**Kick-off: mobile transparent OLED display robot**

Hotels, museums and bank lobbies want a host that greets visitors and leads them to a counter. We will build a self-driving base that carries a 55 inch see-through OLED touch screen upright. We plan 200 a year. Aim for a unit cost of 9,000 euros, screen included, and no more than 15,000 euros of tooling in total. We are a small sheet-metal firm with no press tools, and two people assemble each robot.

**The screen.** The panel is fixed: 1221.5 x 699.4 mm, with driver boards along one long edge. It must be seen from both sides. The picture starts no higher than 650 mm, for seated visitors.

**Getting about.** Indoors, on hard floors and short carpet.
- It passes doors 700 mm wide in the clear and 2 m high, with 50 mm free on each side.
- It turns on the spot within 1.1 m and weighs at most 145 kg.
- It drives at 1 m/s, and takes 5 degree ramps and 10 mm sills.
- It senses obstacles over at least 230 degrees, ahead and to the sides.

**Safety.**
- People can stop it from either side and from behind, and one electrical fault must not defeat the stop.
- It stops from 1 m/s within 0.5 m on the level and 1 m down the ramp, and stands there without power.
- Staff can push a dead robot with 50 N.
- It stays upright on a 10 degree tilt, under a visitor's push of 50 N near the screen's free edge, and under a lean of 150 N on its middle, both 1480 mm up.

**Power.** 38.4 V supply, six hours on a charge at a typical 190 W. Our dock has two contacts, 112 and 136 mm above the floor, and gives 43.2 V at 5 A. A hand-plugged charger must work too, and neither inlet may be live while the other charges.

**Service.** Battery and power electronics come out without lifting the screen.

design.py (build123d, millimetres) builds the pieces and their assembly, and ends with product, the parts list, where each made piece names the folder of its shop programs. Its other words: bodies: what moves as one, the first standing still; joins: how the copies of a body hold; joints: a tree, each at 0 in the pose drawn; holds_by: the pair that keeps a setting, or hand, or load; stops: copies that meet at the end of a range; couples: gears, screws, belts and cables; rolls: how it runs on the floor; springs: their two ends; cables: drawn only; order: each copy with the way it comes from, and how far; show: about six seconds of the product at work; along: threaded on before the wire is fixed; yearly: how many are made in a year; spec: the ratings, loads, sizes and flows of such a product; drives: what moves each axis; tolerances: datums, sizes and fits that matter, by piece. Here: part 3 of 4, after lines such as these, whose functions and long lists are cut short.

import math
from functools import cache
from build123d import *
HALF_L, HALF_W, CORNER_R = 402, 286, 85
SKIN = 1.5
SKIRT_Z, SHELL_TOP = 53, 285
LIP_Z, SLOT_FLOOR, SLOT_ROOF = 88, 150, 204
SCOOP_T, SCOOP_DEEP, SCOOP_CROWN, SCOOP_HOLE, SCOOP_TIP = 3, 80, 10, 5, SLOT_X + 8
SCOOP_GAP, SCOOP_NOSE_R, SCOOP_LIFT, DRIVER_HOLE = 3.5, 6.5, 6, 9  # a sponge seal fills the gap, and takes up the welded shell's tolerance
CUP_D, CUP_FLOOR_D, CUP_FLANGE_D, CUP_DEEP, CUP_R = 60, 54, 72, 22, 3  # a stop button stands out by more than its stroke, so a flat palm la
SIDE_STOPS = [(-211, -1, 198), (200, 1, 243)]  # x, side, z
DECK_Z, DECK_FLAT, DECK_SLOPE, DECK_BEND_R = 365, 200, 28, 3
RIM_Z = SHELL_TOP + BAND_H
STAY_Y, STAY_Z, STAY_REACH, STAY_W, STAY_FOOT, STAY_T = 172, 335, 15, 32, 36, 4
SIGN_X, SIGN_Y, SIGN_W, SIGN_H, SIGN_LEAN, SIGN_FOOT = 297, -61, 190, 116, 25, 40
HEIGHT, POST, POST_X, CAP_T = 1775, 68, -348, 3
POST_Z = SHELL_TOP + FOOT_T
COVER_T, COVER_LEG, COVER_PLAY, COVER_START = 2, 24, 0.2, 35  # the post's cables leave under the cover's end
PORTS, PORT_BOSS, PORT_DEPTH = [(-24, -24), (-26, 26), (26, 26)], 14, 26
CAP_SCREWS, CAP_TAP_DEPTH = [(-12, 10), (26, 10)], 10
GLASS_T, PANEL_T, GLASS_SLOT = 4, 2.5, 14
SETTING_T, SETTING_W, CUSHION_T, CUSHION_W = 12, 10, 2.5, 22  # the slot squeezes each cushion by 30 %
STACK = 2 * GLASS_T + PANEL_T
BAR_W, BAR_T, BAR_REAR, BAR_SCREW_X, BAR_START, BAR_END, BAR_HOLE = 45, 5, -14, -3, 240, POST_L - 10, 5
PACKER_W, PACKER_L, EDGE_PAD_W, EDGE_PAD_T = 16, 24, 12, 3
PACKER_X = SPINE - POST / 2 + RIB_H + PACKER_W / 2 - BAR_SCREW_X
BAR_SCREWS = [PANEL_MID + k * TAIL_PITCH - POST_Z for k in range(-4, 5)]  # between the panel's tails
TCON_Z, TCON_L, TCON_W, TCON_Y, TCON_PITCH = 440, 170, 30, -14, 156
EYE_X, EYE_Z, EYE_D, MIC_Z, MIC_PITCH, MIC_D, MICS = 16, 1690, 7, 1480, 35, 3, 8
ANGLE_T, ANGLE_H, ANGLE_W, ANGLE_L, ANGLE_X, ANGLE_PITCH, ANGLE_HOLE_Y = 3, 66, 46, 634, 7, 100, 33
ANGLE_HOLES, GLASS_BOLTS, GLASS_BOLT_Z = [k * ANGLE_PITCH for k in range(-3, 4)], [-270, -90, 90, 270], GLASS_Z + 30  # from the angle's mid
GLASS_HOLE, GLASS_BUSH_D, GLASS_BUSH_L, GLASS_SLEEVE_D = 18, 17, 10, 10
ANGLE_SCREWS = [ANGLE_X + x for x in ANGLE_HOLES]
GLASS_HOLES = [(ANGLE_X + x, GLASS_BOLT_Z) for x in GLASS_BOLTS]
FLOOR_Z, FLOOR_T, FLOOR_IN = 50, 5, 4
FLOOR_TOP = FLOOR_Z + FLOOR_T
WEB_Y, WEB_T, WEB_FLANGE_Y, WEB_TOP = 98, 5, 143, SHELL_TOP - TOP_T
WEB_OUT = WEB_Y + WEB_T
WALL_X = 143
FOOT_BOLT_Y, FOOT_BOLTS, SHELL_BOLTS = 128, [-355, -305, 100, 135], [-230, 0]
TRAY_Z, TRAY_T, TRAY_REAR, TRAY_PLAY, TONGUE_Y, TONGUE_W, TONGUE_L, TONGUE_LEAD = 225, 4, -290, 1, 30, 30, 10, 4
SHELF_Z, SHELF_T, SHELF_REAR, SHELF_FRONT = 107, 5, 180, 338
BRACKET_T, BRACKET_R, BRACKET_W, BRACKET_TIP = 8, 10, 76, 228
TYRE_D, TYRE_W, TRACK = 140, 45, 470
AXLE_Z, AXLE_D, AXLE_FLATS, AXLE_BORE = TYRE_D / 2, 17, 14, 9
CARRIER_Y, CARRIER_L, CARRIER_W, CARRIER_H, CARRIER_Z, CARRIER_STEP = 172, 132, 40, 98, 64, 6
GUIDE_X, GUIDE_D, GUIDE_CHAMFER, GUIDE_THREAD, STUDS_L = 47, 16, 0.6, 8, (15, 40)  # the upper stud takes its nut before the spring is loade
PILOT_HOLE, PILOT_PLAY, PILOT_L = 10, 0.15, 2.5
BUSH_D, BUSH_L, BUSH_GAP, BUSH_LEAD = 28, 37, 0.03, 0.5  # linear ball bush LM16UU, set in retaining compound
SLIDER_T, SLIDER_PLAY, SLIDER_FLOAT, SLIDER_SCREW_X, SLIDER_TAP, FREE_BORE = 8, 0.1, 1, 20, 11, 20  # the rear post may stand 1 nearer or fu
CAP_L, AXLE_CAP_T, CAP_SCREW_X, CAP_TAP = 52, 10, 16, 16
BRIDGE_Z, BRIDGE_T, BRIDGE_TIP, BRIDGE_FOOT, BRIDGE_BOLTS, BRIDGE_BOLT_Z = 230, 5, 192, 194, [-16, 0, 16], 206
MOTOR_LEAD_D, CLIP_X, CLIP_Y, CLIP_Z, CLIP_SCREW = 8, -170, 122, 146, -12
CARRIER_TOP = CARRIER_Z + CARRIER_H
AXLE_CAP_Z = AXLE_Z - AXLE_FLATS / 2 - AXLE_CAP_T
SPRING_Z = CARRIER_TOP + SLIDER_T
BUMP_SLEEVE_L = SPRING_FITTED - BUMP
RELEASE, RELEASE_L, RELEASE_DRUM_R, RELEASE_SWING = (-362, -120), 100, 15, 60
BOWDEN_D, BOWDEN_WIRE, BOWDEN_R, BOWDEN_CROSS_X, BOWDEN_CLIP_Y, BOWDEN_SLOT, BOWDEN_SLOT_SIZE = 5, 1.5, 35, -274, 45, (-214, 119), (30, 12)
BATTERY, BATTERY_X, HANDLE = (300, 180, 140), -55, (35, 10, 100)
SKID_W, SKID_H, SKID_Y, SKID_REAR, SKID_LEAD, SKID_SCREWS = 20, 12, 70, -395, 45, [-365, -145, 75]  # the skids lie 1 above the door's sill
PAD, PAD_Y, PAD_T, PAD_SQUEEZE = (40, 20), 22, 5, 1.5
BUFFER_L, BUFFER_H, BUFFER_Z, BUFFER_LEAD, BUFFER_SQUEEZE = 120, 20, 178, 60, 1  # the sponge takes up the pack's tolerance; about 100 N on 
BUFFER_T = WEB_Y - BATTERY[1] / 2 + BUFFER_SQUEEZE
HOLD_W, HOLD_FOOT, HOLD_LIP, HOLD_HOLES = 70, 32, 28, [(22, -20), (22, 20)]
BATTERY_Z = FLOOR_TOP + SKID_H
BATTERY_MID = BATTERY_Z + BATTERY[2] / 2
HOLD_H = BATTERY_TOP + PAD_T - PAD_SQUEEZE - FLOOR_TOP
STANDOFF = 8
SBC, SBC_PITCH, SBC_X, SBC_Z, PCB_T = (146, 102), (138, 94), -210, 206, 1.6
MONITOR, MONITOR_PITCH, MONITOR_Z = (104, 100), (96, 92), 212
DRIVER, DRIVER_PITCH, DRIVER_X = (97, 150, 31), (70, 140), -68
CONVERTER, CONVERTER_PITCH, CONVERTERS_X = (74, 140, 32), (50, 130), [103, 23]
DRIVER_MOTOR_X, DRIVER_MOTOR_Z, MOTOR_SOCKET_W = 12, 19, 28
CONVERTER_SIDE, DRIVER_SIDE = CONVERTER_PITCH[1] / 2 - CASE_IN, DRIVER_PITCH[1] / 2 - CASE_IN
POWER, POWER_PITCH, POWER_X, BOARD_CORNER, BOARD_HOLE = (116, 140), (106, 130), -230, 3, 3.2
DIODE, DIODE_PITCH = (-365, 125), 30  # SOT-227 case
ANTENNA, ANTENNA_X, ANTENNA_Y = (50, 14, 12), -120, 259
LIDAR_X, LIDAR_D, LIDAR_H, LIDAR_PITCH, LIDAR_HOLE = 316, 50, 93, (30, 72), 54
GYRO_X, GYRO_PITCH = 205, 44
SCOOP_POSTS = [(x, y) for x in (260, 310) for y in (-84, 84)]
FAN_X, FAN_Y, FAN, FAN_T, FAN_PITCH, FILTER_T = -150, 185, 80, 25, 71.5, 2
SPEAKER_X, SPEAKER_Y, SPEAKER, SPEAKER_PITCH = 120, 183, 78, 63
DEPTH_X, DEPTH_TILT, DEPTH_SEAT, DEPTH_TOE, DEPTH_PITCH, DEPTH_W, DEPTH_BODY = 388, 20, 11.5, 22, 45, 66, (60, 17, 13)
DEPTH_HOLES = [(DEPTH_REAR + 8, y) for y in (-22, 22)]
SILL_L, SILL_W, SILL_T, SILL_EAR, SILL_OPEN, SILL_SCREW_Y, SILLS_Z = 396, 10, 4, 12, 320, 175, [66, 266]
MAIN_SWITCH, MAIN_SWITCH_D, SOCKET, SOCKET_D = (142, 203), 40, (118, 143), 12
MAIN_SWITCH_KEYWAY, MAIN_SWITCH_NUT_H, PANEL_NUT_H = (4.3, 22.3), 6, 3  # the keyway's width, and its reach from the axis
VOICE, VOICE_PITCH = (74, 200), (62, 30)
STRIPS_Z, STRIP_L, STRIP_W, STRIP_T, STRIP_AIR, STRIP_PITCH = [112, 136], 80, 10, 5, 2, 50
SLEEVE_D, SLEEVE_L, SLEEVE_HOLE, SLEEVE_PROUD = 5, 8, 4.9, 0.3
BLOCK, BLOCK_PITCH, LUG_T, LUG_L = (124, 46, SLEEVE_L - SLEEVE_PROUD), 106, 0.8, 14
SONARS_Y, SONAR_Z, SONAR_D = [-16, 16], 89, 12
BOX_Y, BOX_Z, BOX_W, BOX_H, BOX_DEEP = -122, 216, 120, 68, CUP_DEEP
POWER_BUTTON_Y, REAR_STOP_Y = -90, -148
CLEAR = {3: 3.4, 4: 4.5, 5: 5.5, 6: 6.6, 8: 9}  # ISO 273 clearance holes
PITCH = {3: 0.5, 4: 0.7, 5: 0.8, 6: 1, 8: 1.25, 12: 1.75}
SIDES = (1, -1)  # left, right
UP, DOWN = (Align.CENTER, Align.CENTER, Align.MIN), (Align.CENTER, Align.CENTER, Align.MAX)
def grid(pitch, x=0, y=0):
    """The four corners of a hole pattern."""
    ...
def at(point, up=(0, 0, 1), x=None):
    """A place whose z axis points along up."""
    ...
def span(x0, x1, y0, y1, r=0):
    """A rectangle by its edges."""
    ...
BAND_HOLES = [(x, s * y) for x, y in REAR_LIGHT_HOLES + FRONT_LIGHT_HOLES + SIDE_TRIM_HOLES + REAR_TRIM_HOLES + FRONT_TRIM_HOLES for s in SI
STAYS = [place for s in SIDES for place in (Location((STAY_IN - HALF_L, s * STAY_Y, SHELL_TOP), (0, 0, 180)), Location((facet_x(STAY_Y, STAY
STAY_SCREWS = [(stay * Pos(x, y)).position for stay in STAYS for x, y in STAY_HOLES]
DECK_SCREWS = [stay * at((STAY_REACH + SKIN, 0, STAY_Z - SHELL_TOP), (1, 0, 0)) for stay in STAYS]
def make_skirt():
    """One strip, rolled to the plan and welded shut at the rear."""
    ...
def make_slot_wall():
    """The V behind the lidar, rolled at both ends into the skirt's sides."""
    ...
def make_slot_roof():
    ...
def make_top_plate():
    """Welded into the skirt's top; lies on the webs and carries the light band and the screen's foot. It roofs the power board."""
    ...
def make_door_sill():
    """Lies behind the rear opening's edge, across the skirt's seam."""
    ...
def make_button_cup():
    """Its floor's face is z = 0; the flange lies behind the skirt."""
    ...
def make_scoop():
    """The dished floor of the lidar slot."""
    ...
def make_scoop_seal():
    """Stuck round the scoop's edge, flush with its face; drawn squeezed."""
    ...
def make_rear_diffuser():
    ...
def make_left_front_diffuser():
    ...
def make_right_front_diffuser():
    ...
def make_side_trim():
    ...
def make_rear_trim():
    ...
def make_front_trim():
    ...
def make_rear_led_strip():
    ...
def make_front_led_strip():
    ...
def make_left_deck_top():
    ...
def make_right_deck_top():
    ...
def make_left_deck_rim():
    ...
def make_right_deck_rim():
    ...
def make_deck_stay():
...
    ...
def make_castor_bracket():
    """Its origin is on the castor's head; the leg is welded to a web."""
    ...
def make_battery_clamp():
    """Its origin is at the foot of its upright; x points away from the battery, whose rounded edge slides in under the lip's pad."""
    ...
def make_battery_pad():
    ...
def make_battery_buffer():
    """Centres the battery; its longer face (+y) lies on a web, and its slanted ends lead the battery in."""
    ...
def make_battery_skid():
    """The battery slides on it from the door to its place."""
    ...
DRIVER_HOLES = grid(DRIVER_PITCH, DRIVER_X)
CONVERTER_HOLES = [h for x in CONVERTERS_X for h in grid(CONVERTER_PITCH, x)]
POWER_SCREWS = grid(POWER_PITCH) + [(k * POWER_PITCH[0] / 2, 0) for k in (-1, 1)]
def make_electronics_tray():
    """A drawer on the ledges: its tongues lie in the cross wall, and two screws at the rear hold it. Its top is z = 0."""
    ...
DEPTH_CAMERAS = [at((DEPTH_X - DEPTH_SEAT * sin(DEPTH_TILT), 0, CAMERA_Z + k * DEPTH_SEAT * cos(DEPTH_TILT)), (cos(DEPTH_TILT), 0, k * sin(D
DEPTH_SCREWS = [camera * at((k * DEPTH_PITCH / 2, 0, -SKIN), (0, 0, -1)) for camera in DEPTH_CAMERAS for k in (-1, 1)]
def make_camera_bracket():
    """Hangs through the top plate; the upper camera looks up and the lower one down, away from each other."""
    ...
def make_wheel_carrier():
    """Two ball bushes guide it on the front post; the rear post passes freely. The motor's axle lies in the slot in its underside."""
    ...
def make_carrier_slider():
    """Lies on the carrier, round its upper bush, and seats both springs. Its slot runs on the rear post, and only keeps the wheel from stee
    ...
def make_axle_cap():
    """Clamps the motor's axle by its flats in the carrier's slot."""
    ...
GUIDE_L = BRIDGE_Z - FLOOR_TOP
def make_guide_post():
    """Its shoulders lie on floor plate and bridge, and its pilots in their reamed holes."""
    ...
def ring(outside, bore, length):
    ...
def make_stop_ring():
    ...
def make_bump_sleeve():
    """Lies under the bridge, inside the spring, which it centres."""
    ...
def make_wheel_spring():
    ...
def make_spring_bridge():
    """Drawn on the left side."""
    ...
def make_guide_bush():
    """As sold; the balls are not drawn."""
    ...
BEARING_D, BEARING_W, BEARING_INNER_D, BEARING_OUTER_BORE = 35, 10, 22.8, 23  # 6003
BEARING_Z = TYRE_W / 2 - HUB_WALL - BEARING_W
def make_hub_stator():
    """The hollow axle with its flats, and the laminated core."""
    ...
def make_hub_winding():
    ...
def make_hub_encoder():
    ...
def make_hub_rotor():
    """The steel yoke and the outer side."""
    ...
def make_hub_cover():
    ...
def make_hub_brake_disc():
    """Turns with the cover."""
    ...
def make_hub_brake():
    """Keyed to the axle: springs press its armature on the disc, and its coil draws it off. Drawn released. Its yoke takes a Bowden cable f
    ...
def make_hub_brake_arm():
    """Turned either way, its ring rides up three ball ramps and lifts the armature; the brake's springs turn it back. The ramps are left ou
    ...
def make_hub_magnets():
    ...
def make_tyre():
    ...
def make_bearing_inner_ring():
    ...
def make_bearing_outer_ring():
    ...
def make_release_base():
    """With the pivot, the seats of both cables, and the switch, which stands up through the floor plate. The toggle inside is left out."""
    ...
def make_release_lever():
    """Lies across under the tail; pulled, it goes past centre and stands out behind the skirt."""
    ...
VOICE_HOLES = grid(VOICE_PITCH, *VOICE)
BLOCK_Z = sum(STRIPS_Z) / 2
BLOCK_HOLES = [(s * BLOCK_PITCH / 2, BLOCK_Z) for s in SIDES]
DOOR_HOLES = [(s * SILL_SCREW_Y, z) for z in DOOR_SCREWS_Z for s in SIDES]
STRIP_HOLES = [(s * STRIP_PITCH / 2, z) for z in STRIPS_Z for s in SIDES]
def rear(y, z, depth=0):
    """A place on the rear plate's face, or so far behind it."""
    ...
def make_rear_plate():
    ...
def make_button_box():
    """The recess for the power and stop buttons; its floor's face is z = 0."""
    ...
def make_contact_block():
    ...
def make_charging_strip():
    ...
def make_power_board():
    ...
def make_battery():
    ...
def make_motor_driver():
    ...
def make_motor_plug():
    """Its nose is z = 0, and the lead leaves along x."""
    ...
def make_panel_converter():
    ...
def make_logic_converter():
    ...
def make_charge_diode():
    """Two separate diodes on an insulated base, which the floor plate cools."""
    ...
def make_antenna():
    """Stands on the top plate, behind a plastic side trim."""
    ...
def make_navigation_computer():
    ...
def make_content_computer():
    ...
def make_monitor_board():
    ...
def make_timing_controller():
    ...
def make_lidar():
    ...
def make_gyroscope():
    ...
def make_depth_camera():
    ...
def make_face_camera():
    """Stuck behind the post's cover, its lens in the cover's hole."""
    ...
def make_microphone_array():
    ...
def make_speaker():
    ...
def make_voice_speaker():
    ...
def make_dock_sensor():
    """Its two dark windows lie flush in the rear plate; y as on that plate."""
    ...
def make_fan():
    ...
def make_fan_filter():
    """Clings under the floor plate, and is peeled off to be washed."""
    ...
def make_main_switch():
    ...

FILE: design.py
def make_main_switch_knob():
    with BuildPart() as p:
        with Locations((0, 0, 4.2)):
            Cone(MAIN_SWITCH_D / 2 + 4, MAIN_SWITCH_D / 2, 9, align=UP)
        with BuildSketch(Plane.XY.offset(8)):
            SlotOverall(MAIN_SWITCH_D + 2, 13, rotation=90)
        extrude(amount=20)
        fillet(p.edges().group_by(Axis.Z)[-1], 3)
        Cylinder(4.1, 12.2, align=UP, mode=Mode.SUBTRACT)
    return p.part


def make_charging_socket():
    with BuildPart() as p:
        Box(SOCKET_D + 3, SOCKET_D + 3, 1.5, align=UP)
        Cylinder(SOCKET_D / 2, 22, align=DOWN)
        with Locations((0, 0, 1.5)):
            Box(8, 8, 10, align=DOWN, mode=Mode.SUBTRACT)
    return p.part


def make_ultrasonic_sensor():
    with BuildPart() as p:
        Cylinder(SONAR_D / 2 + 2, 2, align=UP)
        chamfer(p.edges().group_by(Axis.Z)[-1], 1)
        Cylinder(SONAR_D / 2, 22, align=DOWN)
    return p.part


@cache
def panel_nut(d, height=PANEL_NUT_H):
    """Behind the rear plate."""
    with BuildPart() as p:
        with BuildSketch(Plane.XY.offset(-SKIN)):
            RegularPolygon(d / 2 + 1.5 + d / 40, 6, major_radius=False)
            Circle(d / 2, mode=Mode.SUBTRACT)
        extrude(amount=-height)
    return p.part


def make_cable_clip():
    """Holds a motor's lead off the web, where its bow ends; the lead snaps in from the side."""
    reach = CLIP_Y - WEB_OUT
    with BuildPart() as p:
        with BuildSketch():
            add(span(-6, 6, CLIP_SCREW - 6, 6, 2))
        extrude(amount=3)
        with BuildSketch(Plane.XZ):
            add(span(-2.5, 2.5, 0, reach))
            with Locations((0, reach)):
                Circle(MOTOR_LEAD_D / 2 + 1.7)
                Circle(MOTOR_LEAD_D / 2 + 0.1, mode=Mode.SUBTRACT)
                Rectangle(0.8 * MOTOR_LEAD_D, MOTOR_LEAD_D, align=(Align.CENTER, Align.MIN), mode=Mode.SUBTRACT)
        extrude(amount=4, both=True)
        with Locations((0, CLIP_SCREW)):
            Hole(CLEAR[4] / 2)
    return p.part


def make_contact_sleeve():
    """Pressed into the block and longer than it is thick, so that clamp force and current pass from terminal to strip through brass."""
    return ring(SLEEVE_D, 3.2, SLEEVE_L)


def make_ring_terminal():
    with BuildPart() as p:
        with BuildSketch():
            Circle(3.5)
            add(span(0, LUG_L, -1.5, 1.5))
        extrude(amount=LUG_T)
        with Locations(at((LUG_L, 0, 2), (1, 0, 0))):
            Cylinder(2, 7, align=DOWN)
        Hole(3.2 / 2)
    return p.part


# ---------------------------------------------------------------- fasteners

CAP_HEAD = {3: (5.5, 2.5), 4: (7, 3), 5: (8.5, 4), 6: (10, 5), 8: (13, 6)}  # ISO 4762: head, key
BUTTON_HEAD = {3: (5.7, 1.65, 2), 4: (7.6, 2.2, 2.5), 5: (9.5, 2.75, 3)}  # ISO 7380: head, height, key
SUNK_HEAD = {3: (6.72, 1.86, 2)}  # ISO 10642


@cache
def screw(standard, d, length):
    with BuildPart() as p:
        Cylinder(d / 2, length, align=DOWN)
        chamfer(p.edges().group_by(Axis.Z)[0], 0.1 * d)
        if standard == "ISO4762":
            (head, key), top, socket = CAP_HEAD[d], d, 0.55 * d
            Cylinder(head / 2, top, align=UP)
            chamfer(p.edges().group_by(Axis.Z)[-1], 0.08 * d)
        elif standard == "ISO7380":
            head, top, key = BUTTON_HEAD[d]
            socket = 0.6 * top
            with BuildSketch(Plane.XZ):
                with BuildLine():
                    Polyline((0.2 * head + 0.3, top), (0, top), (0, 0), (head / 2, 0), (head / 2, 0.15 * top))
                    RadiusArc((0.2 * head + 0.3, top), (head / 2, 0.15 * top), 0.6 * head)
                make_face()
            revolve(axis=Axis.Z)
        else:
            (head, sunk, key), top = SUNK_HEAD[d], 0
            socket = 0.7 * sunk
            Cone(d / 2, head / 2, sunk, align=DOWN)
        with BuildSketch(Plane.XY.offset(top)):
            RegularPolygon(key / 2, 6, major_radius=False)
        extrude(amount=-socket, mode=Mode.SUBTRACT)
    return p.part


FLANGE_NUT = {6: (10, 14.2), 8: (13, 17.9), 12: (18, 26)}  # DIN 6923: across flats, flange; it is as high as its thread is wide


@cache
def flange_nut(d):
    flats, flange = FLANGE_NUT[d]
    with BuildPart() as p:
        with BuildSketch():
            RegularPolygon(flats / 2, 6, major_radius=False)
        extrude(amount=d)
        Cylinder(flange / 2, 0.15 * d, align=UP)
        with Locations((0, 0, 0.15 * d)):
            Cone(flange / 2, flats / 2, 0.22 * (flange - flats), align=UP)
        Hole(d / 2)
    return p.part


STANDOFFS = {3: (5.5, 6), 4: (7, 8)}  # across flats, length of the stud and depth of the thread


@cache
def standoff(d, length):
    flats, thread = STANDOFFS[d]
    with BuildPart() as p:
        with BuildSketch():
            RegularPolygon(flats / 2, 6, major_radius=False, rotation=30)
        extrude(amount=length)
        Cylinder(d / 2, thread, align=DOWN)
        with Locations((0, 0, length)):
            Hole(d / 2, thread)
    return p.part


# ---------------------------------------------------------------- places

X, Y, Z = (1, 0, 0), (0, 1, 0), (0, 0, 1)
BACK, RIGHT, BELOW = (-1, 0, 0), (0, -1, 0), (0, 0, -1)
TURNED = [Rot(0, 0, 0), Rot(0, 0, 180)]  # left, right
HUBS = [t * at((0, TRACK / 2, AXLE_Z), Y, BACK) for t in TURNED]
BEARINGS = [hub * Pos(0, 0, z) for hub in HUBS for z in (BEARING_Z, -BEARING_Z - BEARING_W)]
CARRIERS = [(0, s * CARRIER_Y) for s in SIDES]
RELEASE_PLACE = Pos(*RELEASE, FLOOR_Z)
MOTOR_PLUGS = [at((DRIVER_X + DRIVER_MOTOR_X, s * DRIVER_SIDE, TRAY_Z + DRIVER_MOTOR_Z), (0, s, 0), BACK) for s in SIDES]
CASTOR_PLACES = [Pos(x, y, STEM_CASTOR_H) for x, y in CASTORS]
TRAILING = [c * Rot(0, 0, 180) for c in CASTOR_PLACES]
STOPS = [at((x, s * (HALF_W - CUP_DEEP), z), (0, s, 0), X) for x, s, z in SIDE_STOPS] + [rear(REAR_STOP_Y, BOX_Z, BOX_DEEP)]
POWER_BUTTON = rear(POWER_BUTTON_Y, BOX_Z, BOX_DEEP)
REAR_CORNER = (CORNER_R - HALF_L, HALF_W - CORNER_R)

REAR_LIGHTS = [Pos(0, 0, SHELL_TOP), Pos(REAR_CORNER[0], -REAR_CORNER[1], SHELL_TOP) * Rot(0, 0, 90) * Pos(-REAR_CORNER[0], -REAR_CORNER[1])]
ON_SHELL, IN_POST = Pos(0, 0, SHELL_TOP), Pos(POST_X, 0, POST_Z)
COMPUTERS = [at((SBC_X, s * (WEB_OUT + STANDOFF), SBC_Z), (0, s, 0), X) for s in SIDES]
MONITOR_PLACE = at((WALL_X + WEB_T + STANDOFF, 0, MONITOR_Z), X, RIGHT)
POWER_PLACE = Pos(POWER_X, 0, TRAY_Z + STANDOFF)
BOARD_HOLES = [board * Pos(x, y) for board, holes in ((COMPUTERS[0], grid(SBC_PITCH)), (COMPUTERS[1], grid(SBC_PITCH)), (MONITOR_PLACE, grid(MONITOR_PITCH)), (POWER_PLACE, POWER_SCREWS)) for x, y in holes]
PADS = [*[at((0, s * PAD_Y, BATTERY_MID - FLOOR_TOP), BACK, Z) for s in SIDES], at((PAD[1] / 2 - HOLD_LIP, 0, HOLD_H), BELOW, Y)]  # on a battery clamp
CUSHION_Y = STACK / 2
CLIPS = [at((CLIP_X, s * WEB_OUT, CLIP_Z), (0, s, 0), (0, 0, -s)) for s in SIDES]
PACKERS = [at((POST_X + BAR_SCREW_X, GLASS_SLOT / 2, POST_Z + z), RIGHT, X) for z in BAR_SCREWS]
GLASS_AXES = [at((x, 0, z), Y) for x, z in GLASS_HOLES]
LUGS = [at((SKIN + SLEEVE_L - HALF_L, y, z), X, (0, y, 0)) for y, z in STRIP_HOLES]
WIRED_LUGS = 3  # the minus strip passes its lead on


def flat(holes, z, up=Z):
    return [at((x, y, z), up) for x, y in holes]


# name: standard, diameter, length, places
SCREWS = {
    "Axle screw": ("ISO4762", 6, 25, flat([(k * CAP_SCREW_X, s * CARRIER_Y) for s in SIDES for k in (-1, 1)], AXLE_CAP_Z, BELOW)),
    "Slider screw": ("ISO7380", 5, 16, flat([(k * SLIDER_SCREW_X, s * CARRIER_Y) for s in SIDES for k in (-1, 1)], SPRING_Z)),
    "Release screw": ("ISO7380", 4, 8, flat(RELEASE_SCREWS, FLOOR_Z - 3, BELOW) + flat(BOWDEN_CLIP_HOLES, FLOOR_Z - 2 * P_CLIP_NYLON_T - P_CLIP_NYLON_GAP, BELOW)),
    "Bridge screw": ("ISO4762", 5, 12, [at((x, s * (WEB_OUT + BRIDGE_T), BRIDGE_BOLT_Z), (0, s, 0)) for s in SIDES for x in BRIDGE_BOLTS]),
    "Clip screw": ("ISO7380", 4, 8, [c * Pos(0, CLIP_SCREW, 3) for c in CLIPS]),
    "Battery screw": ("ISO4762", 5, 8, flat([(v.X, v.Y) for v in HOLD_SCREWS], FLOOR_TOP + 3)),
    "Skid screw": ("ISO7380", 4, 16, flat(SKID_HOLES, FLOOR_Z, BELOW)),
    "Diode screw": ("ISO4762", 4, 8, flat(DIODE_HOLES, FLOOR_TOP + 2)),
    "Fan screw": ("ISO4762", 4, 30, flat(FAN_HOLES, FLOOR_TOP + FAN_T)),
    "Speaker screw": ("ISO4762", 3, 10, flat(SPEAKER_HOLES, FLOOR_TOP + 5)),
    "Tray screw": ("ISO7380", 4, 10, flat(LEDGES, TRAY_Z)),
    "Case screw": ("ISO7380", 4, 8, flat(DRIVER_HOLES + CONVERTER_HOLES, TRAY_Z + 3)),
    "Board screw": ("ISO4762", 3, 6, [h * Pos(0, 0, PCB_T) for h in BOARD_HOLES]),
    "Sensor screw": ("ISO4762", 3, 8, flat(LIDAR_HOLES + GYRO_HOLES, SHELF_Z + 3)),
    "Scoop screw": ("ISO7380", 4, 8, flat(SCOOP_POSTS, SLOT_FLOOR)),
    "Camera screw": ("ISO4762", 3, 6, DEPTH_SCREWS),
    "Camera bracket screw": ("ISO4762", 3, 6, flat(DEPTH_HOLES, SHELL_TOP + SKIN)),
    "Band screw": ("ISO4762", 3, 25, flat(BAND_HOLES, RIM_Z)),
    "Stay screw": ("ISO4762", 3, 8, flat([(v.X, v.Y) for v in STAY_SCREWS], SHELL_TOP + STAY_T)),
    "Shell screw": ("ISO4762", 5, 8, flat([(x, s * FOOT_BOLT_Y) for x in SHELL_BOLTS for s in SIDES], SHELL_TOP)),
    "Post screw": ("ISO4762", 8, 30, flat([(POST_X + x, y) for x, y in PORTS], SHELL_TOP, BELOW)),
    "Controller screw": ("ISO4762", 3, 6, [IN_POST * t * Pos(0, 0, PCB_T) for t in TCON_TAPS]),
    "Source board screw": ("ISO4762", 3, 6, [IN_POST * t * Pos(0, 0, PCB_T) for t in SOURCE_TAPS]),
    "Glass bolt": ("ISO4762", 6, 30, [g * at((0, 0, -GLASS_SLOT / 2 - ANGLE_T), BELOW) for g in GLASS_AXES]),
    "Clamp screw": ("ISO4762", 4, 25, [at((POST_X + BAR_SCREW_X, -GLASS_SLOT / 2 - BAR_T, POST_Z + z), RIGHT) for z in BAR_SCREWS]),
    "Angle screw": ("ISO7380", 5, 10, flat([(x, s * ANGLE_HOLE_Y) for s in SIDES for x in ANGLE_SCREWS], POST_Z + ANGLE_T)),
    "Cover screw": ("ISO10642", 3, 10, [IN_POST * t for t in COVER_TAPS]),
    "Cap screw": ("ISO10642", 3, 10, flat([(POST_X + x, y) for x, y in CAP_SCREWS], HEIGHT)),
    "Foot screw": ("ISO4762", 5, 20, flat([(x, s * FOOT_BOLT_Y) for x in FOOT_BOLTS for s in SIDES], POST_Z)),
    "Deck screw": ("ISO7380", 4, 8, DECK_SCREWS),
    "Strip screw": ("ISO4762", 3, 12, [lug * Pos(0, 0, LUG_T * (k < WIRED_LUGS)) for k, lug in enumerate(LUGS)]),
    "Block screw": ("ISO7380", 4, 10, [rear(y, z) for y, z in BLOCK_HOLES]),
    "Voice speaker screw": ("ISO7380", 3, 8, [rear(y, z) for y, z in VOICE_HOLES]),
    "Rear plate screw": ("ISO7380", 4, 6, [rear(y, z) for y, z in DOOR_HOLES]),
}


def copies(piece, places):
    return [place * piece for place in places]


def screws(name):
    return copies(screw(*SCREWS[name][:3]), SCREWS[name][3])


if __name__ == "__main__":
    assembly = Compound(children=[
        Pos(0, 0, FLOOR_Z) * make_floor_plate(),  # Floor plate-1
        Pos() * make_left_web(),  # Left web-1
        Pos() * make_right_web(),  # Right web-1
        Plane.YZ.offset(WALL_X).location * make_cross_wall(),  # Cross wall-1
        Pos(0, 0, SHELF_Z - SHELF_T) * make_lidar_shelf(),  # Lidar shelf-1
        *copies(make_tray_ledge(), flat(LEDGES, TRAY_Z - TRAY_T)),  # Tray ledge
        Pos(0, 0, FLOOR_TOP) * make_bumper_rail(),  # Bumper rail-1
        *copies(make_castor_bracket(), [c * TURNED[k % 2] for k, c in enumerate(CASTOR_PLACES)]),  # Castor bracket
        *copies(make_stem_castor_head(), CASTOR_PLACES),  # Castor head
        *copies(make_stem_castor_fork(), TRAILING),  # Castor fork
        *copies(make_stem_castor_wheel(), TRAILING),  # Castor wheel
        *copies(flange_nut(STEM_CASTOR_STEM), flat(CASTORS, STEM_CASTOR_H + BRACKET_T)),  # Castor nut

        *copies(make_hub_stator(), HUBS),  # Hub motor stator
        *copies(make_hub_winding(), HUBS),  # Hub motor winding
        *copies(make_hub_encoder(), HUBS),  # Hub motor encoder
        *copies(make_hub_rotor(), HUBS),  # Hub motor rotor
        *copies(make_hub_magnets(), HUBS),  # Hub motor magnets
        *copies(make_hub_cover(), HUBS),  # Hub motor cover
        *copies(make_hub_brake(), HUBS),  # Hub motor brake
        *copies(make_hub_brake_arm(), HUBS),  # Hub motor brake arm
        *copies(make_hub_brake_disc(), HUBS),  # Hub motor brake disc
        *copies(make_tyre(), HUBS),  # Tyre
        *copies(make_bearing_inner_ring(), BEARINGS),  # Wheel bearing inner ring
        *copies(make_bearing_outer_ring(), BEARINGS),  # Wheel bearing outer ring
        *copies(make_wheel_carrier(), flat(CARRIERS, CARRIER_Z)),  # Wheel carrier
        *copies(make_axle_cap(), [t * Pos(0, CARRIER_Y, AXLE_CAP_Z) for t in TURNED]),  # Axle cap
        *screws("Axle screw"),  # Axle screw
        *copies(make_guide_bush(), flat(FRONT_GUIDES, CARRIER_Z + CARRIER_STEP) + flat(FRONT_GUIDES, SPRING_Z - BUSH_L)),  # Guide bush
        *copies(make_carrier_slider(), flat(CARRIERS, CARRIER_TOP)),  # Carrier slider
        *screws("Slider screw"),  # Slider screw
        *copies(make_guide_post(), flat(GUIDES, FLOOR_TOP)),  # Guide post
        *copies(make_stop_ring(), flat(GUIDES, FLOOR_TOP)),  # Stop ring
        *copies(make_bump_sleeve(), flat(GUIDES, BRIDGE_Z - BUMP_SLEEVE_L)),  # Bump sleeve
        *copies(make_wheel_spring(), flat(GUIDES, SPRING_Z)),  # Wheel spring
        *copies(make_spring_bridge(), TURNED),  # Spring bridge
        *copies(flange_nut(GUIDE_THREAD), flat(GUIDES, FLOOR_Z, BELOW) + flat(GUIDES, BRIDGE_Z + BRIDGE_T)),  # Guide nut
        *screws("Bridge screw"),  # Bridge screw
        *copies(make_cable_clip(), CLIPS),  # Cable clip
        *screws("Clip screw"),  # Clip screw
        RELEASE_PLACE * make_release_base(),  # Release base-1
        RELEASE_PLACE * make_release_lever(),  # Release lever-1
        *copies(make_p_clip_nylon_band(), [at((BOWDEN_CROSS_X, s * BOWDEN_CLIP_Y, FLOOR_Z), BELOW, X) for s in SIDES]),  # Bowden clip
        *screws("Release screw"),  # Release screw

        *copies(make_battery_skid(), [Pos(0, s * SKID_Y, FLOOR_TOP) for s in SIDES]),  # Battery skid
        *screws("Skid screw"),  # Skid screw
        *copies(make_battery_pad(), [hold * place for hold in HOLDS for place in PADS]),  # Battery pad
        *copies(make_battery_buffer(), [Pos(BATTERY_X, s * (WEB_Y - BUFFER_T / 2), BUFFER_Z) * t for s, t in zip(SIDES, TURNED)]),  # Battery buffer
        Pos(BATTERY_X, 0, BATTERY_Z) * make_battery(),  # Battery-1
        *copies(make_battery_clamp(), HOLDS),  # Battery clamp
        *screws("Battery screw"),  # Battery screw
        Pos(*DIODE, FLOOR_TOP) * make_charge_diode(),  # Charge diode-1
        *screws("Diode screw"),  # Diode screw
        *copies(make_fan(), [Pos(FAN_X, s * FAN_Y, FLOOR_TOP) for s in SIDES]),  # Fan
        *screws("Fan screw"),  # Fan screw
        *copies(make_fan_filter(), [Pos(FAN_X, s * FAN_Y, FLOOR_Z) for s in SIDES]),  # Fan filter
        *copies(make_speaker(), [Pos(SPEAKER_X, s * SPEAKER_Y, FLOOR_TOP) for s in SIDES]),  # Speaker
        *screws("Speaker screw"),  # Speaker screw
        Pos(0, 0, TRAY_Z) * make_electronics_tray(),  # Electronics tray-1
        *screws("Tray screw"),  # Tray screw
        Pos(DRIVER_X, 0, TRAY_Z) * make_motor_driver(),  # Motor driver-1
        *copies(make_motor_plug(), MOTOR_PLUGS),  # Motor plug
        Pos(CONVERTERS_X[0], 0, TRAY_Z) * make_panel_converter(),  # Panel converter-1
        Pos(CONVERTERS_X[1], 0, TRAY_Z) * make_logic_converter(),  # Logic converter-1
        *screws("Case screw"),  # Case screw
        *copies(standoff(3, STANDOFF), [h * Pos(0, 0, -STANDOFF) for h in BOARD_HOLES]),  # Board standoff
        COMPUTERS[0] * make_navigation_computer(),  # Navigation computer-1
        COMPUTERS[1] * make_content_computer(),  # Content computer-1
        MONITOR_PLACE * make_monitor_board(),  # Monitor board-1
        POWER_PLACE * make_power_board(),  # Power board-1
        *screws("Board screw"),  # Board screw
        Pos(LIDAR_X, 0, SHELF_Z) * make_lidar(),  # Lidar-1
        Pos(GYRO_X, 0, SHELF_Z) * make_gyroscope(),  # Gyroscope-1
        *screws("Sensor screw"),  # Sensor screw
        *copies(standoff(4, SLOT_FLOOR - SCOOP_T - SHELF_Z), flat(SCOOP_POSTS, SHELF_Z)),  # Scoop standoff
        Pos() * make_scoop(),  # Scoop-1
        Pos() * make_scoop_seal(),  # Scoop seal-1
        *screws("Scoop screw"),  # Scoop screw

        Pos() * make_skirt(),  # Skirt-1
        Pos() * make_slot_wall(),  # Slot wall-1
        Pos(0, 0, SLOT_ROOF) * make_slot_roof(),  # Slot roof-1
        Pos(0, 0, WEB_TOP) * make_top_plate(),  # Top plate-1
        *copies(make_door_sill(), [rear(0, z, SKIN + SILL_T) * TURNED[k] for k, z in enumerate(SILLS_Z)]),  # Door sill
        *copies(make_button_cup(), STOPS[:2]),  # Button cup
        *copies(make_emergency_stop_body(), STOPS),  # Emergency stop body
        *copies(make_emergency_stop_head(), STOPS),  # Emergency stop head
        *copies(make_emergency_stop_nut(), [s * Pos(0, 0, EMERGENCY_STOP_PANEL - SKIN) for s in STOPS]),  # Emergency stop nut
        *copies(make_emergency_stop_contacts(), STOPS),  # Emergency stop contacts
        Pos() * make_camera_bracket(),  # Camera bracket-1
        *copies(make_depth_camera(), DEPTH_CAMERAS),  # Depth camera
        *screws("Camera screw"),  # Camera screw
        *screws("Camera bracket screw"),  # Camera bracket screw
        *copies(make_rear_diffuser(), REAR_LIGHTS),  # Rear diffuser
        ON_SHELL * make_left_front_diffuser(),  # Left front diffuser-1
        ON_SHELL * make_right_front_diffuser(),  # Right front diffuser-1
        *copies(make_rear_led_strip(), REAR_LIGHTS),  # Rear LED strip
        *copies(make_front_led_strip(), [ON_SHELL, Pos(0, 0, RIM_Z) * Rot(180, 0, 0)]),  # Front LED strip
        *copies(make_side_trim(), [ON_SHELL * t for t in TURNED]),  # Side trim
        ON_SHELL * make_rear_trim(),  # Rear trim-1
        ON_SHELL * make_front_trim(),  # Front trim-1
        *screws("Band screw"),  # Band screw
        *copies(make_antenna(), [Pos(ANTENNA_X, s * ANTENNA_Y, SHELL_TOP) for s in SIDES]),  # Antenna
        *copies(make_deck_stay(), STAYS),  # Deck stay
        *screws("Stay screw"),  # Stay screw
        *copies(standoff(4, STAY_REACH), [s * Pos(0, 0, -STAY_REACH - SKIN) for s in DECK_SCREWS]),  # Deck standoff
        *screws("Shell screw"),  # Shell screw

        ON_SHELL * make_screen_foot(),  # Screen foot-1
        IN_POST * make_post(),  # Post-1
        *screws("Post screw"),  # Post screw
        at((SOURCE_X, TCON_Y, TCON_Z), X, Y) * make_timing_controller(),  # Timing controller-1
        *screws("Controller screw"),  # Controller screw
        at((ANGLE_X, SETTING_W / 2, POST_Z + SETTING_T / 2), RIGHT, X) * make_setting_strip(),  # Setting strip-1
        *copies(make_post_cushion(), [at((POST_X + POST / 2 - 3 - CUSHION_W / 2, s * CUSHION_Y, POST_Z + (BAR_START + BAR_END) / 2), (0, s, 0), Z) for s in SIDES]),  # Post cushion
        *copies(make_sill_cushion(), [Pos(0, s * (CUSHION_Y + CUSHION_T / 2)) for s in SIDES]),  # Sill cushion
        *copies(make_cover_glass(), [Pos(0, s * (PANEL_T + GLASS_T) / 2) for s in SIDES]),  # Cover glass
        Pos() * make_oled_panel(),  # OLED panel-1
        *copies(make_corner_tape(), CORNER_TAPES),  # Panel corner tape
        Pos() * make_filler_pane(),  # Filler pane-1
        *copies(make_source_board(), SOURCE_BOARDS),  # Source board
        *screws("Source board screw"),  # Source board screw
        *copies(make_clamp_packer(), PACKERS),  # Clamp packer
        *copies(make_edge_pad(), [packer * at((PACKER_X + PACKER_W / 2, 0, GLASS_SLOT / 2), X, Y) for packer in PACKERS]),  # Edge pad
        IN_POST * Pos(0, -GLASS_SLOT / 2) * make_clamp_bar(),  # Clamp bar-1
        *screws("Clamp screw"),  # Clamp screw
        *copies(make_glass_angle(), [Pos(ANGLE_X, 0, POST_Z) * t for t in TURNED]),  # Glass angle
        *copies(make_glass_sleeve(), [g * Pos(0, 0, -GLASS_SLOT / 2) for g in GLASS_AXES]),  # Glass sleeve
        *copies(make_glass_bush(), [g * Pos(0, 0, -GLASS_BUSH_L / 2) for g in GLASS_AXES]),  # Glass bush
        *screws("Glass bolt"),  # Glass bolt
        *copies(flange_nut(6), [g * Pos(0, 0, GLASS_SLOT / 2 + ANGLE_T) for g in GLASS_AXES]),  # Glass nut
        *screws("Angle screw"),  # Angle screw
        IN_POST * make_post_cover(),  # Post cover-1
        at((POST_X + EYE_X, COVER_T - POST / 2, EYE_Z), RIGHT, X) * make_face_camera(),  # Face camera-1
        at((POST_X + EYE_X, COVER_T - POST / 2, MIC_Z), RIGHT, X) * make_microphone_array(),  # Microphone array-1
        *screws("Cover screw"),  # Cover screw
        Pos(POST_X, 0, HEIGHT - CAP_T) * make_post_cap(),  # Post cap-1
        *screws("Cap screw"),  # Cap screw
        *screws("Foot screw"),  # Foot screw

        Pos() * make_left_deck_top(),  # Left deck top-1
        Pos() * make_left_deck_rim(),  # Left deck rim-1
        Pos() * make_right_deck_top(),  # Right deck top-1
        Pos() * make_right_deck_rim(),  # Right deck rim-1
        *screws("Deck screw"),  # Deck screw
        Pos(SIGN_X, SIGN_Y, DECK_Z) * make_sign_plate(),  # Sign plate-1

        rear(0, 0) * make_rear_plate(),  # Rear plate-1
        rear(BOX_Y, BOX_Z, BOX_DEEP) * make_button_box(),  # Button box-1
        POWER_BUTTON * make_panel_push_button_body(),  # Power button body-1
        POWER_BUTTON * make_panel_push_button_button(),  # Power button-1
        POWER_BUTTON * Pos(0, 0, PANEL_PUSH_BUTTON_PANEL - SKIN) * make_panel_push_button_nut(),  # Power button nut-1
        rear(*MAIN_SWITCH) * make_main_switch(),  # Main switch-1
        rear(*MAIN_SWITCH) * make_main_switch_knob(),  # Main switch knob-1
        rear(*MAIN_SWITCH) * panel_nut(MAIN_SWITCH_D, MAIN_SWITCH_NUT_H),  # Main switch nut-1
        rear(*SOCKET) * make_charging_socket(),  # Charging socket-1
        *copies(make_ultrasonic_sensor(), [rear(y, SONAR_Z) for y in SONARS_Y]),  # Ultrasonic sensor
        *copies(panel_nut(SONAR_D), [rear(y, SONAR_Z) for y in SONARS_Y] + [rear(*SOCKET)]),  # Panel nut
        rear(0, 0, SKIN) * make_dock_sensor(),  # Dock sensor-1
        rear(*VOICE, SKIN) * make_voice_speaker(),  # Voice speaker-1
        *screws("Voice speaker screw"),  # Voice speaker screw
        rear(0, BLOCK_Z, SKIN) * make_contact_block(),  # Contact block-1
        *copies(make_charging_strip(), [rear(0, z, SKIN) for z in STRIPS_Z]),  # Charging strip
        *copies(make_contact_sleeve(), [lug * Pos(0, 0, -SLEEVE_L) for lug in LUGS]),  # Contact sleeve
        *copies(make_ring_terminal(), LUGS[:WIRED_LUGS]),  # Ring terminal
        *screws("Strip screw"),  # Strip screw
        *screws("Block screw"),  # Block screw
        *screws("Rear plate screw"),  # Rear plate screw
    ])


# ---------------------------------------------------------------- product


def named(piece, *numbers):
    return [f"{piece}-{k}" for k in numbers]


def every(piece, count=None):
    return named(piece, *range(1, (count or len(SCREWS[piece][3])) + 1))


def put(names, way=None, travel=40):
    return {"put": [names] if isinstance(names, str) else names} | ({"from": list(way), "travel": travel} if way else {})


def drive_in(name, *numbers):
    """Steps that run screws of one name in, each along its own axis."""
    *_, length, places = SCREWS[name]
    ways = {}
    for k in numbers or range(1, len(places) + 1):
        ways.setdefault(tuple(round(v, 4) + 0 for v in Plane(places[k - 1]).z_dir), []).append(f"{name}-{k}")
    return [put(names, way, length + 2) for way, names in ways.items()]


def made(material, finish, **more):
    return {"material": material, "finish": finish, **more}


def bought(name, material, finish, grams, **more):
    return {"bought": name, "material": material, "finish": finish, "grams": grams, **more}


def thread(male, d, pitch, z0, z1, x=0, y=0):
    return {"male": male, "d": d, "pitch": pitch, "from": [x, y, z0], "to": [x, y, z1]}

def hex_standoff(d, length, grams):
    flats, stud = STANDOFFS[d]
    return bought(f"male-female hexagon standoff M{d} x {length} + {stud}, {flats} across flats, brass", "brass", "brass", grams, threads=[thread(True, d, PITCH[d], 0, -stud), thread(False, d, PITCH[d], length, length - stud)])


def lock_nut(d, grams):
    return bought(f"serrated flange nut M{d}, class 8, zinc plated, DIN 6923", "steel, class 8", "zinc steel", grams, threads=[thread(False, d, PITCH[d], 0, d)])


S235, DC01, ALU = "mild steel S235", "steel DC01", "aluminium 6063-T6"
SPONGE = "foam"  # closed-cell EPDM
WHITE, BLACK, FRAME_BLACK, ZINC, CYAN = "#ecece8 paint", "#16181b paint", "#202020 paint", "zinc steel", "#38e1f7 plastic"
HUB = "5.5 inch brushless hub motor 36 V 150 W, 5 N m, with solid tyre, Hall sensors, 4096 count encoder, two 6003-2RS ball bearings and a spring-applied brake 6 N m 24 V with hand release"
LEVER = "over-centre brake release lever, 15 mm stroke, with two adjustable Bowden cables and an interlock switch, 2 NC"
SERVO = "two-channel hub servo driver 24 to 48 V, 2 x 15 A, CAN, with stop input, two 24 V brake outputs on a supply input of their own, and two latching right-angle motor plugs"
CASTOR = "swivel castor, stem M12 x 25, 75 x 25 polyurethane, 60 kg"
STOP = "emergency stop button 16 mm, 30 mm head, twist release, 2 NC, with locating lug"
BUTTON = "panel push button 19 mm, momentary, flush, 5 A, lit 12 V"
SWITCH = "rotary main switch, two-pole, 48 V DC 32 A, M40 panel mount with locating lug"
SCREEN = "55 inch transparent OLED panel 1920 x 1080, 24 V 120 W, with touch film and source boards, bonded between two drilled 4 mm toughened glasses"
LEDS = "addressable RGB LED strip 12 V 2 W, 10 wide, self-adhesive"

MADE = {
    "Floor plate": made(S235, FRAME_BLACK), "Left web": made(S235, FRAME_BLACK), "Right web": made(S235, FRAME_BLACK), "Cross wall": made(S235, FRAME_BLACK),
    "Lidar shelf": made(S235, FRAME_BLACK), "Tray ledge": made(S235, FRAME_BLACK), "Bumper rail": made(S235, FRAME_BLACK), "Castor bracket": made(S235, FRAME_BLACK),
    "Wheel carrier": made("aluminium 6061-T6", "aluminium"), "Axle cap": made(S235, ZINC), "Carrier slider": made("acetal (POM)", "black plastic"),
    "Guide post": made("hardened shaft steel", "ground steel", threads=[thread(True, GUIDE_THREAD, PITCH[GUIDE_THREAD], root + k * (PILOT_L + 2), root + k * stud) for root, k, stud in zip((0, GUIDE_L), (-1, 1), STUDS_L)]),
    "Stop ring": made("rubber NBR", "black rubber"), "Bump sleeve": made("rubber NBR", "black rubber"), "Wheel spring": made("spring steel", "blackened steel"), "Spring bridge": made(S235, ZINC),
    "Battery skid": made("acetal (POM)", "white plastic"), "Battery pad": made(SPONGE, "black rubber"), "Battery buffer": made(SPONGE, "black rubber"), "Battery clamp": made(S235, ZINC), "Electronics tray": made(S235, ZINC), "Power board": made("FR4", "green"),
    "Scoop": made("ABS", "#ecece8 plastic"), "Skirt": made(DC01, WHITE), "Slot wall": made(DC01, WHITE), "Slot roof": made(DC01, WHITE), "Top plate": made(S235, WHITE),
    "Door sill": made(S235, WHITE), "Button cup": made(DC01, WHITE), "Camera bracket": made(DC01, ZINC),
    "Rear diffuser": made("acrylic", CYAN), "Left front diffuser": made("acrylic", CYAN), "Right front diffuser": made("acrylic", CYAN),
    "Side trim": made("ABS", "#f4f4f0 plastic"), "Rear trim": made("ABS", "#f4f4f0 plastic"), "Front trim": made("ABS", "#f4f4f0 plastic"), "Deck stay": made(S235, ZINC),
    "Screen foot": made(S235, ZINC), "Post": made(ALU, BLACK), "Post cover": made(ALU, BLACK), "Post cap": made("aluminium 5052-H32", BLACK), "Clamp bar": made(ALU, "aluminium"), "Clamp packer": made(ALU, "aluminium"),
    "Glass angle": made(S235, FRAME_BLACK), "Setting strip": made("rubber EPDM", "black rubber"), "Post cushion": made(SPONGE, "black rubber"), "Sill cushion": made(SPONGE, "black rubber"),
    "Edge pad": made("rubber EPDM", "black rubber"), "Glass bush": made("rubber EPDM", "black rubber"),
    "Left deck top": made(DC01, BLACK), "Left deck rim": made(DC01, BLACK), "Right deck top": made(DC01, BLACK), "Right deck rim": made(DC01, BLACK), "Sign plate": made("aluminium 5052-H32", "#0b0b0c paint"),
    "Rear plate": made(DC01, WHITE), "Button box": made(DC01, WHITE), "Contact block": made("acetal (POM)", "white plastic"), "Charging strip": made("brass C260", "nickel"),
}

BOUGHT = {
    "Castor head": bought(CASTOR, ZINC, ZINC, 69, threads=[thread(True, STEM_CASTOR_STEM, PITCH[12], 0, STEM_CASTOR_STEML)]), "Castor fork": bought(CASTOR, ZINC, ZINC, 118), "Castor wheel": bought(CASTOR, "rubber", "#d9772b plastic", 101),
    "Castor nut": lock_nut(STEM_CASTOR_STEM, 23), "Guide nut": lock_nut(GUIDE_THREAD, 7.9), "Glass nut": lock_nut(6, 3.6),
    "Hub motor stator": bought(HUB, "steel", "steel", 930), "Hub motor winding": bought(HUB, "copper", "copper", 330), "Hub motor encoder": bought(HUB, "FR4", "green", 15),
    "Hub motor rotor": bought(HUB, "steel", "black paint", 620), "Hub motor magnets": bought(HUB, "neodymium", "nickel", 160), "Hub motor cover": bought(HUB, "aluminium", "black paint", 95),
    "Tyre": bought(HUB, "rubber", "black rubber", 250), "Wheel bearing inner ring": bought(HUB, "steel", "steel", 12), "Wheel bearing outer ring": bought(HUB, "steel", "steel", 27),
    "Hub motor brake": bought(HUB, "steel", "black paint", 550), "Hub motor brake disc": bought(HUB, "steel", "steel", 110), "Hub motor brake arm": bought(HUB, "steel", ZINC, 45),
    "Release base": bought(LEVER, "steel", "black paint", 110), "Release lever": bought(LEVER, "steel", "#c0281e plastic", 105),
    "Bowden clip": bought("nylon P-clip 5 mm, 10 wide, M4, black", "pa6", "black plastic", 0.6, flexible=True),
    "Guide bush": bought("linear ball bush 16 x 28 x 37, standard, 774 N", "bearing steel", "ground steel", 69),
    "Battery": bought("LiFePO4 battery 38.4 V 25 Ah, 960 Wh, with handle, BMS protection board, thermistors, 30 A fuse, and a fused charge port behind a blocking diode", "steel", "#2a4f8f paint", 10500),
    "Fan": bought("axial fan 80 x 80 x 25, 12 V 2 W, 64 m3/h, closed corners", "pbt", "black plastic", 75),
    "Fan filter": bought("mesh dust filter for an 80 mm fan, on a frame of flexible magnet strip", "ferrite", "black plastic", 12),
    "Charge diode": bought("dual Schottky diode module 100 V 2 x 60 A, SOT-227", "pbt", "black plastic", 30),
    "Antenna": bought("low-profile Wi-Fi antenna 2.4 and 5 GHz for metal surfaces, self-adhesive, with coaxial lead", "abs", "black plastic", 10),
    "Speaker": bought("loudspeaker 78 x 78, 8 ohm, 10 W, with front gasket", "steel", "dark grey paint", 180),
    "Motor driver": bought(SERVO, "aluminium", "black paint", 450), "Motor plug": bought(SERVO, "pa6", "black plastic", 18),
    "Panel converter": bought("sealed DC-DC converter 30 to 60 V in, 24 V 10 A out, with remote on/off", "aluminium", "aluminium", 480),
    "Logic converter": bought("sealed DC-DC converter 30 to 60 V in, 12 V 15 A out, with remote on/off", "aluminium", "aluminium", 480),
    "Navigation computer": bought("3.5 inch navigation computer board 12 V 25 W, 128 GB, Wi-Fi, with heat sink", "FR4", "green", 420),
    "Content computer": bought("quad-core content computer board 12 V 10 W, with speech module and heat sink", "FR4", "#1d3f8a plastic", 220),
    "Monitor board": bought("monitor board 24 V 8 W, HDMI in, V-by-One out, 2 x 10 W amplifier", "FR4", "green", 130),
    "Timing controller": bought("timing controller board for the OLED panel, 12 V 6 W, on insulating film", "FR4", "green", 45),
    "Cable clip": bought("nylon stand-off snap-in clip for an 8 mm cable, M4 screw mount", "pa6", "white plastic", 2),
    "Scoop seal": bought("self-adhesive white EPDM sponge strip, 3 wide, 5.5 thick, 1700 long", SPONGE, "#ecece8 plastic", 5),
    "Lidar": bought("2D lidar 905 nm, 25 m, 260 degrees, 12 V 3 W", "pc", "#0e0e10 plastic", 190),
    "Gyroscope": bought("single-axis gyroscope module 5 V", "aluminium", "black paint", 30),
    "Depth camera": bought("USB depth camera 79 x 62 degrees, 5 V 2 W", "aluminium", "dark grey paint", 35, threads=[thread(False, 3, 0.5, 0, 6, k * DEPTH_PITCH / 2) for k in (-1, 1)]),
    "Rear LED strip": bought(LEDS + ", 180 long", "silicone", CYAN, 6), "Front LED strip": bought(LEDS + ", 170 long", "silicone", CYAN, 6),
    "Emergency stop body": bought(STOP, "pa6", "black plastic", 5, threads=[thread(True, 16, 1, -9.5, -0.5)]), "Emergency stop head": bought(STOP, "pa6", "#b3122a plastic", 6),
    "Emergency stop nut": bought(STOP, "pa6", "grey plastic", 1.5, threads=[thread(False, 16, 1, -6, -2)]), "Emergency stop contacts": bought(STOP, "pa6", "grey plastic", 5),
    "Cover glass": bought(SCREEN, "glass", "clear", 10600), "OLED panel": bought(SCREEN, "glass", "#57534a tinted clear glass", 3900), "Panel corner tape": bought(SCREEN, "pet", "#4a4540 plastic", 1),
    "Filler pane": bought(SCREEN, "acrylic", "clear", 480), "Source board": bought(SCREEN, "FR4", "green", 70),
    "Glass sleeve": bought("steel round spacer M6 x 14, plain, outside 10", "steel", ZINC, 5),
    "Face camera": bought("USB camera module, full HD, 5 V 1 W, on foam tape", "pc", "black plastic", 12),
    "Microphone array": bought("USB array of eight microphones, 5 V 1 W, on foam tape", "FR4", "black plastic", 30),
    "Power button body": bought(BUTTON, "stainless steel 304", "stainless steel", 21.6, threads=[thread(True, 19, 1, 0, -16)]), "Power button": bought(BUTTON, "stainless steel 304", "#4b55e0 plastic", 3.6),
    "Power button nut": bought(BUTTON, "nickel brass", "nickel", 4.2, threads=[thread(False, 19, 1, -2, -5)]),
    "Main switch": bought(SWITCH, "pa6", "black plastic", 110, threads=[thread(True, MAIN_SWITCH_D, 1.5, 0, -14)]), "Main switch knob": bought(SWITCH, "pa6", "black plastic", 18),
    "Main switch nut": bought(SWITCH, "pa6", "black plastic", 4, threads=[thread(False, MAIN_SWITCH_D, 1.5, -SKIN, -SKIN - MAIN_SWITCH_NUT_H)]),
    "Charging socket": bought("two-pole charging socket 60 V 10 A, M12 panel mount", "pa6", "black plastic", 8, threads=[thread(True, SOCKET_D, 1, 0, -22)]),
    "Ultrasonic sensor": bought("ultrasonic range sensor M12, 12 V", "pbt", "black plastic", 10, threads=[thread(True, SONAR_D, 1, 0, -22)]),
    "Panel nut": bought("thin panel nut M12 x 1", "brass", "nickel", 2, threads=[thread(False, SONAR_D, 1, -SKIN, -SKIN - PANEL_NUT_H)]),
    "Dock sensor": bought("infrared docking receiver 12 V, on foam tape", "pc", "#14161c plastic", 45),
    "Voice speaker": bought("oblong loudspeaker 70 x 38, 8 ohm, 3 W", "steel", "black paint", 45, threads=[thread(False, 3, 0.5, 0, -6, x, y) for x, y in grid(VOICE_PITCH)]),
    "Contact sleeve": bought("brass round spacer M3 x 8, plain, outside 5", "brass", "nickel", 0.8), "Ring terminal": bought("crimp ring terminal M3 for 1.5 mm2", "copper", "tin", 1),
    "Board standoff": hex_standoff(3, STANDOFF, 1.78), "Scoop standoff": hex_standoff(4, SLOT_FLOOR - SCOOP_T - SHELF_Z, 14), "Deck standoff": hex_standoff(4, STAY_REACH, 5),
}
# Liquid lock in the frame; a dry patch on all that is undone for service or touches plastics
LOCKED = ("Axle screw", "Bridge screw", "Post screw", "Foot screw")
BLACKENED = ("Deck screw", "Cover screw", "Cap screw")

WHEELS = (("left", 1, 1), ("right", 2, -1))  # name, copy, side
CASTOR_NAMES = [f"{end} {side} castor" for end in ("rear", "front") for side in ("left", "right")]
STOP_NAMES = ["right stop button", "left stop button", "rear stop button"]


def stator_side(k):
    return named("Hub motor stator", k) + named("Hub motor winding", k) + named("Hub motor encoder", k) + named("Hub motor brake", k) + named("Wheel bearing inner ring", 2 * k - 1, 2 * k)


def rotor_side(k):
    return named("Hub motor rotor", k) + named("Hub motor magnets", k) + named("Hub motor cover", k) + named("Hub motor brake disc", k) + named("Tyre", k) + named("Wheel bearing outer ring", 2 * k - 1, 2 * k)


def wheel_steps(side, k, s):
    """A spanner on its flats holds each post while the lower nut is tightened. With the wheel hanging, the bridge lies on the free springs, 24 high, and the upper nuts draw it down."""
    pair = (2 * k - 1, 2 * k)
    upper = [n + 4 for n in pair]
    return [
        *[step for n in pair for step in ({"group": f"guide {n}", "steps": [put(f"Guide post-{n}"), put(f"Stop ring-{n}", BELOW, 20)]}, put(f"@guide {n}", Z, 250))], put(named("Guide nut", *pair), BELOW, 20),
        {"group": f"{side} drive", "steps": [put(f"Wheel carrier-{k}"), put(f"Guide bush-{k}", BELOW, 45), put(f"Guide bush-{k + 2}", Z, 45), put(f"Carrier slider-{k}", Z, 20), *drive_in("Slider screw", *pair),
                                             put(stator_side(k) + rotor_side(k) + [f"Hub motor brake arm-{k}"], BELOW, 120), put(f"Axle cap-{k}", BELOW, 80), *drive_in("Axle screw", *pair)]},
        put(f"@{side} drive", Z, 290), put(named("Bump sleeve", *pair), Z, 120), put(named("Wheel spring", *pair), Z, 140),
        {"put": [f"Spring bridge-{k}"], "path": [[0, 0, STUDS_L[1] + 2], [230, 0, 0], [0, 0, 60]]}, put(named("Guide nut", *upper), Z, 50), *drive_in("Bridge screw", 3 * k - 2, 3 * k - 1, 3 * k),
        put(f"Cable clip-{k}", (0, s, 0), 200), *drive_in("Clip screw", k)]


def stop_steps(k, out, inside=40, onward=()):
    """Nut and contacts come from inside; onward is the rest of their way, to a hand hole."""
    path = [[-v * inside for v in out], *onward]
    return [put([f"Emergency stop body-{k}", f"Emergency stop head-{k}"], out, 50), *[{"put": [f"Emergency stop {part}-{k}"], "path": path} for part in ("nut", "contacts")]]


def board_steps(name, k, out, travel, count=4):
    own = range(4 * k - 3, 4 * k - 3 + count)
    return [put(named("Board standoff", *own), out, travel), put(name, out, travel), *drive_in("Board screw", *own)]


def clamp_steps(k, way, travel):
    return [{"group": f"battery clamp {k}", "steps": [put(f"Battery clamp-{k}"), put(named("Battery pad", 3 * k - 2, 3 * k - 1, 3 * k), (2 * k - 3, 0, 0), 40)]},
            put(f"@battery clamp {k}", way, travel), *drive_in("Battery screw", 2 * k - 1, 2 * k)]


FRAME_STEPS = [
    put("Floor plate-1"), put(["Left web-1", "Right web-1"], Z, 20), put("Cross wall-1", Z, 240), put("Lidar shelf-1", Z, 190), put(every("Tray ledge", 2), BACK, 560), put("Bumper rail-1", Z, 240),
    put(named("Castor bracket", 1, 3), Y, 200), put(named("Castor bracket", 2, 4), RIGHT, 200)]
SHELL_STEPS = [
    put("Skirt-1"), put("Slot wall-1", X, 400), put("Slot roof-1", Z, 100), put("Door sill-1", X, 30), put("Door sill-2", X, 30), put("Button cup-1", Y, 40), put("Button cup-2", RIGHT, 40), put("Top plate-1", Z, 20)]
SCREEN_STACK = every("Cover glass", 2) + ["OLED panel-1", "Filler pane-1"] + every("Panel corner tape", 2) + every("Source board", 2)

ORDER = [
    *FRAME_STEPS,
    *[put([f"Castor head-{k}", f"Castor fork-{k}", f"Castor wheel-{k}"], BELOW, 80) for k in range(1, 5)], put(every("Castor nut", 4), Z, 190),
    *[step for wheel in WHEELS for step in wheel_steps(*wheel)],
    put(every("Fan", 2), Z, 240), *drive_in("Fan screw"), put(every("Fan filter", 2), BELOW, 60), put(every("Speaker", 2), Z, 240), *drive_in("Speaker screw"), put("Charge diode-1", BACK, 70), *drive_in("Diode screw"),
    put(every("Battery skid", 2), Z, 240), *drive_in("Skid screw"), put(every("Battery buffer", 2), BACK, 480), *clamp_steps(1, Z, 240), put("Battery-1", BACK, 520), *clamp_steps(2, BACK, 240),
    put(["Release base-1", "Release lever-1"], BELOW, 80), put(every("Bowden clip", 2), BELOW, 60), *drive_in("Release screw"),
    {"group": "tray", "steps": [put("Electronics tray-1"), put(["Motor driver-1", "Panel converter-1", "Logic converter-1"], Z, 70), *drive_in("Case screw"), put("Motor plug-1", Y), put("Motor plug-2", RIGHT),
                                *board_steps("Power board-1", 4, Z, 70, len(POWER_SCREWS))]},
    put("@tray", BACK, 560), *drive_in("Tray screw"),
    *board_steps("Navigation computer-1", 1, Y, 200), *board_steps("Content computer-1", 2, RIGHT, 200), *board_steps("Monitor board-1", 3, X, 270),
    put(["Lidar-1", "Gyroscope-1"], Z, 190), *drive_in("Sensor screw"), put(every("Scoop standoff", 4), Z, 190),
    {"group": "shell", "steps": [
        *SHELL_STEPS, *stop_steps(1, RIGHT), *stop_steps(2, Y, 120, [[85, 0, 0], [0, 0, 80]]),
        {"group": "depth cameras", "steps": [put("Camera bracket-1"), *[put(f"Depth camera-{k}", tuple(Plane(c).z_dir), 30) for k, c in enumerate(DEPTH_CAMERAS, 1)], *drive_in("Camera screw")]},
        {"put": ["@depth cameras"], "path": [[-19, 0, 0], [0, 0, 80]]}, *drive_in("Camera bracket screw"),
        put(every("Rear diffuser", 2) + ["Left front diffuser-1", "Right front diffuser-1"], Z, 30), put(every("Side trim", 2) + ["Rear trim-1", "Front trim-1"], Z, 30), *drive_in("Band screw"),
        put(every("Rear LED strip", 2) + every("Front LED strip", 2), Z, 30), put(every("Antenna", 2), Z, 30), put(every("Deck stay", 4), Z, 30), *drive_in("Stay screw"),
        *[put(f"Deck standoff-{k}", tuple(Plane(s).z_dir), 40) for k, s in enumerate(DECK_SCREWS, 1)]]},
    put("@shell", Z, 240), *drive_in("Shell screw"),
    {"group": "scoop", "steps": [put("Scoop-1"), put("Scoop seal-1", Z, 70)]}, {"put": ["@scoop"], "path": [[0, 0, SCOOP_LIFT], [340, 0, 0]]}, *drive_in("Scoop screw"),
    {"group": "screen", "steps": [
        put("Screen foot-1"), put("Post-1", Z, 20), *drive_in("Post screw"), put("Timing controller-1", RIGHT, 130), *drive_in("Controller screw"),
        put("Post cushion-1", RIGHT, 160), put(every("Clamp packer", len(PACKERS)), RIGHT, 160), put(every("Edge pad", len(PACKERS)), RIGHT, 160), put("Setting strip-1", Z, 20),
        put(SCREEN_STACK, RIGHT, 160), put("Post cushion-2", RIGHT, 160), put("Clamp bar-1", RIGHT, 160), *drive_in("Clamp screw"), *drive_in("Source board screw"),
        put(every("Glass bush", len(GLASS_BOLTS)), RIGHT, 160), put(every("Glass sleeve", len(GLASS_BOLTS)), RIGHT, 160), put("Sill cushion-1", Y, 160), put("Sill cushion-2", RIGHT, 160),
        put("Glass angle-1", Y, 160), put("Glass angle-2", RIGHT, 160), *drive_in("Glass bolt"), put(every("Glass nut", len(GLASS_BOLTS)), Y, 160), *drive_in("Angle screw"),
        {"group": "cover", "steps": [put("Post cover-1"), put(["Face camera-1", "Microphone array-1"], Y, 40)]}, put("@cover", RIGHT, 160), *drive_in("Cover screw"), put("Post cap-1", Z, 10), *drive_in("Cap screw")]},
    put("@screen", Z, 80), *drive_in("Foot screw"),
    *[step for side, s in (("Left", 1), ("Right", -1)) for step in ({"group": f"{side} deck", "steps": [put(f"{side} deck rim-1"), put(f"{side} deck top-1", Z, 60)]},
                                                                    {"put": [f"@{side} deck"], "path": [[0, s * 1, 0], [0, 0, 70], [0, s * 300, 0]]})],
    *drive_in("Deck screw"), put("Sign plate-1", RIGHT, 260),
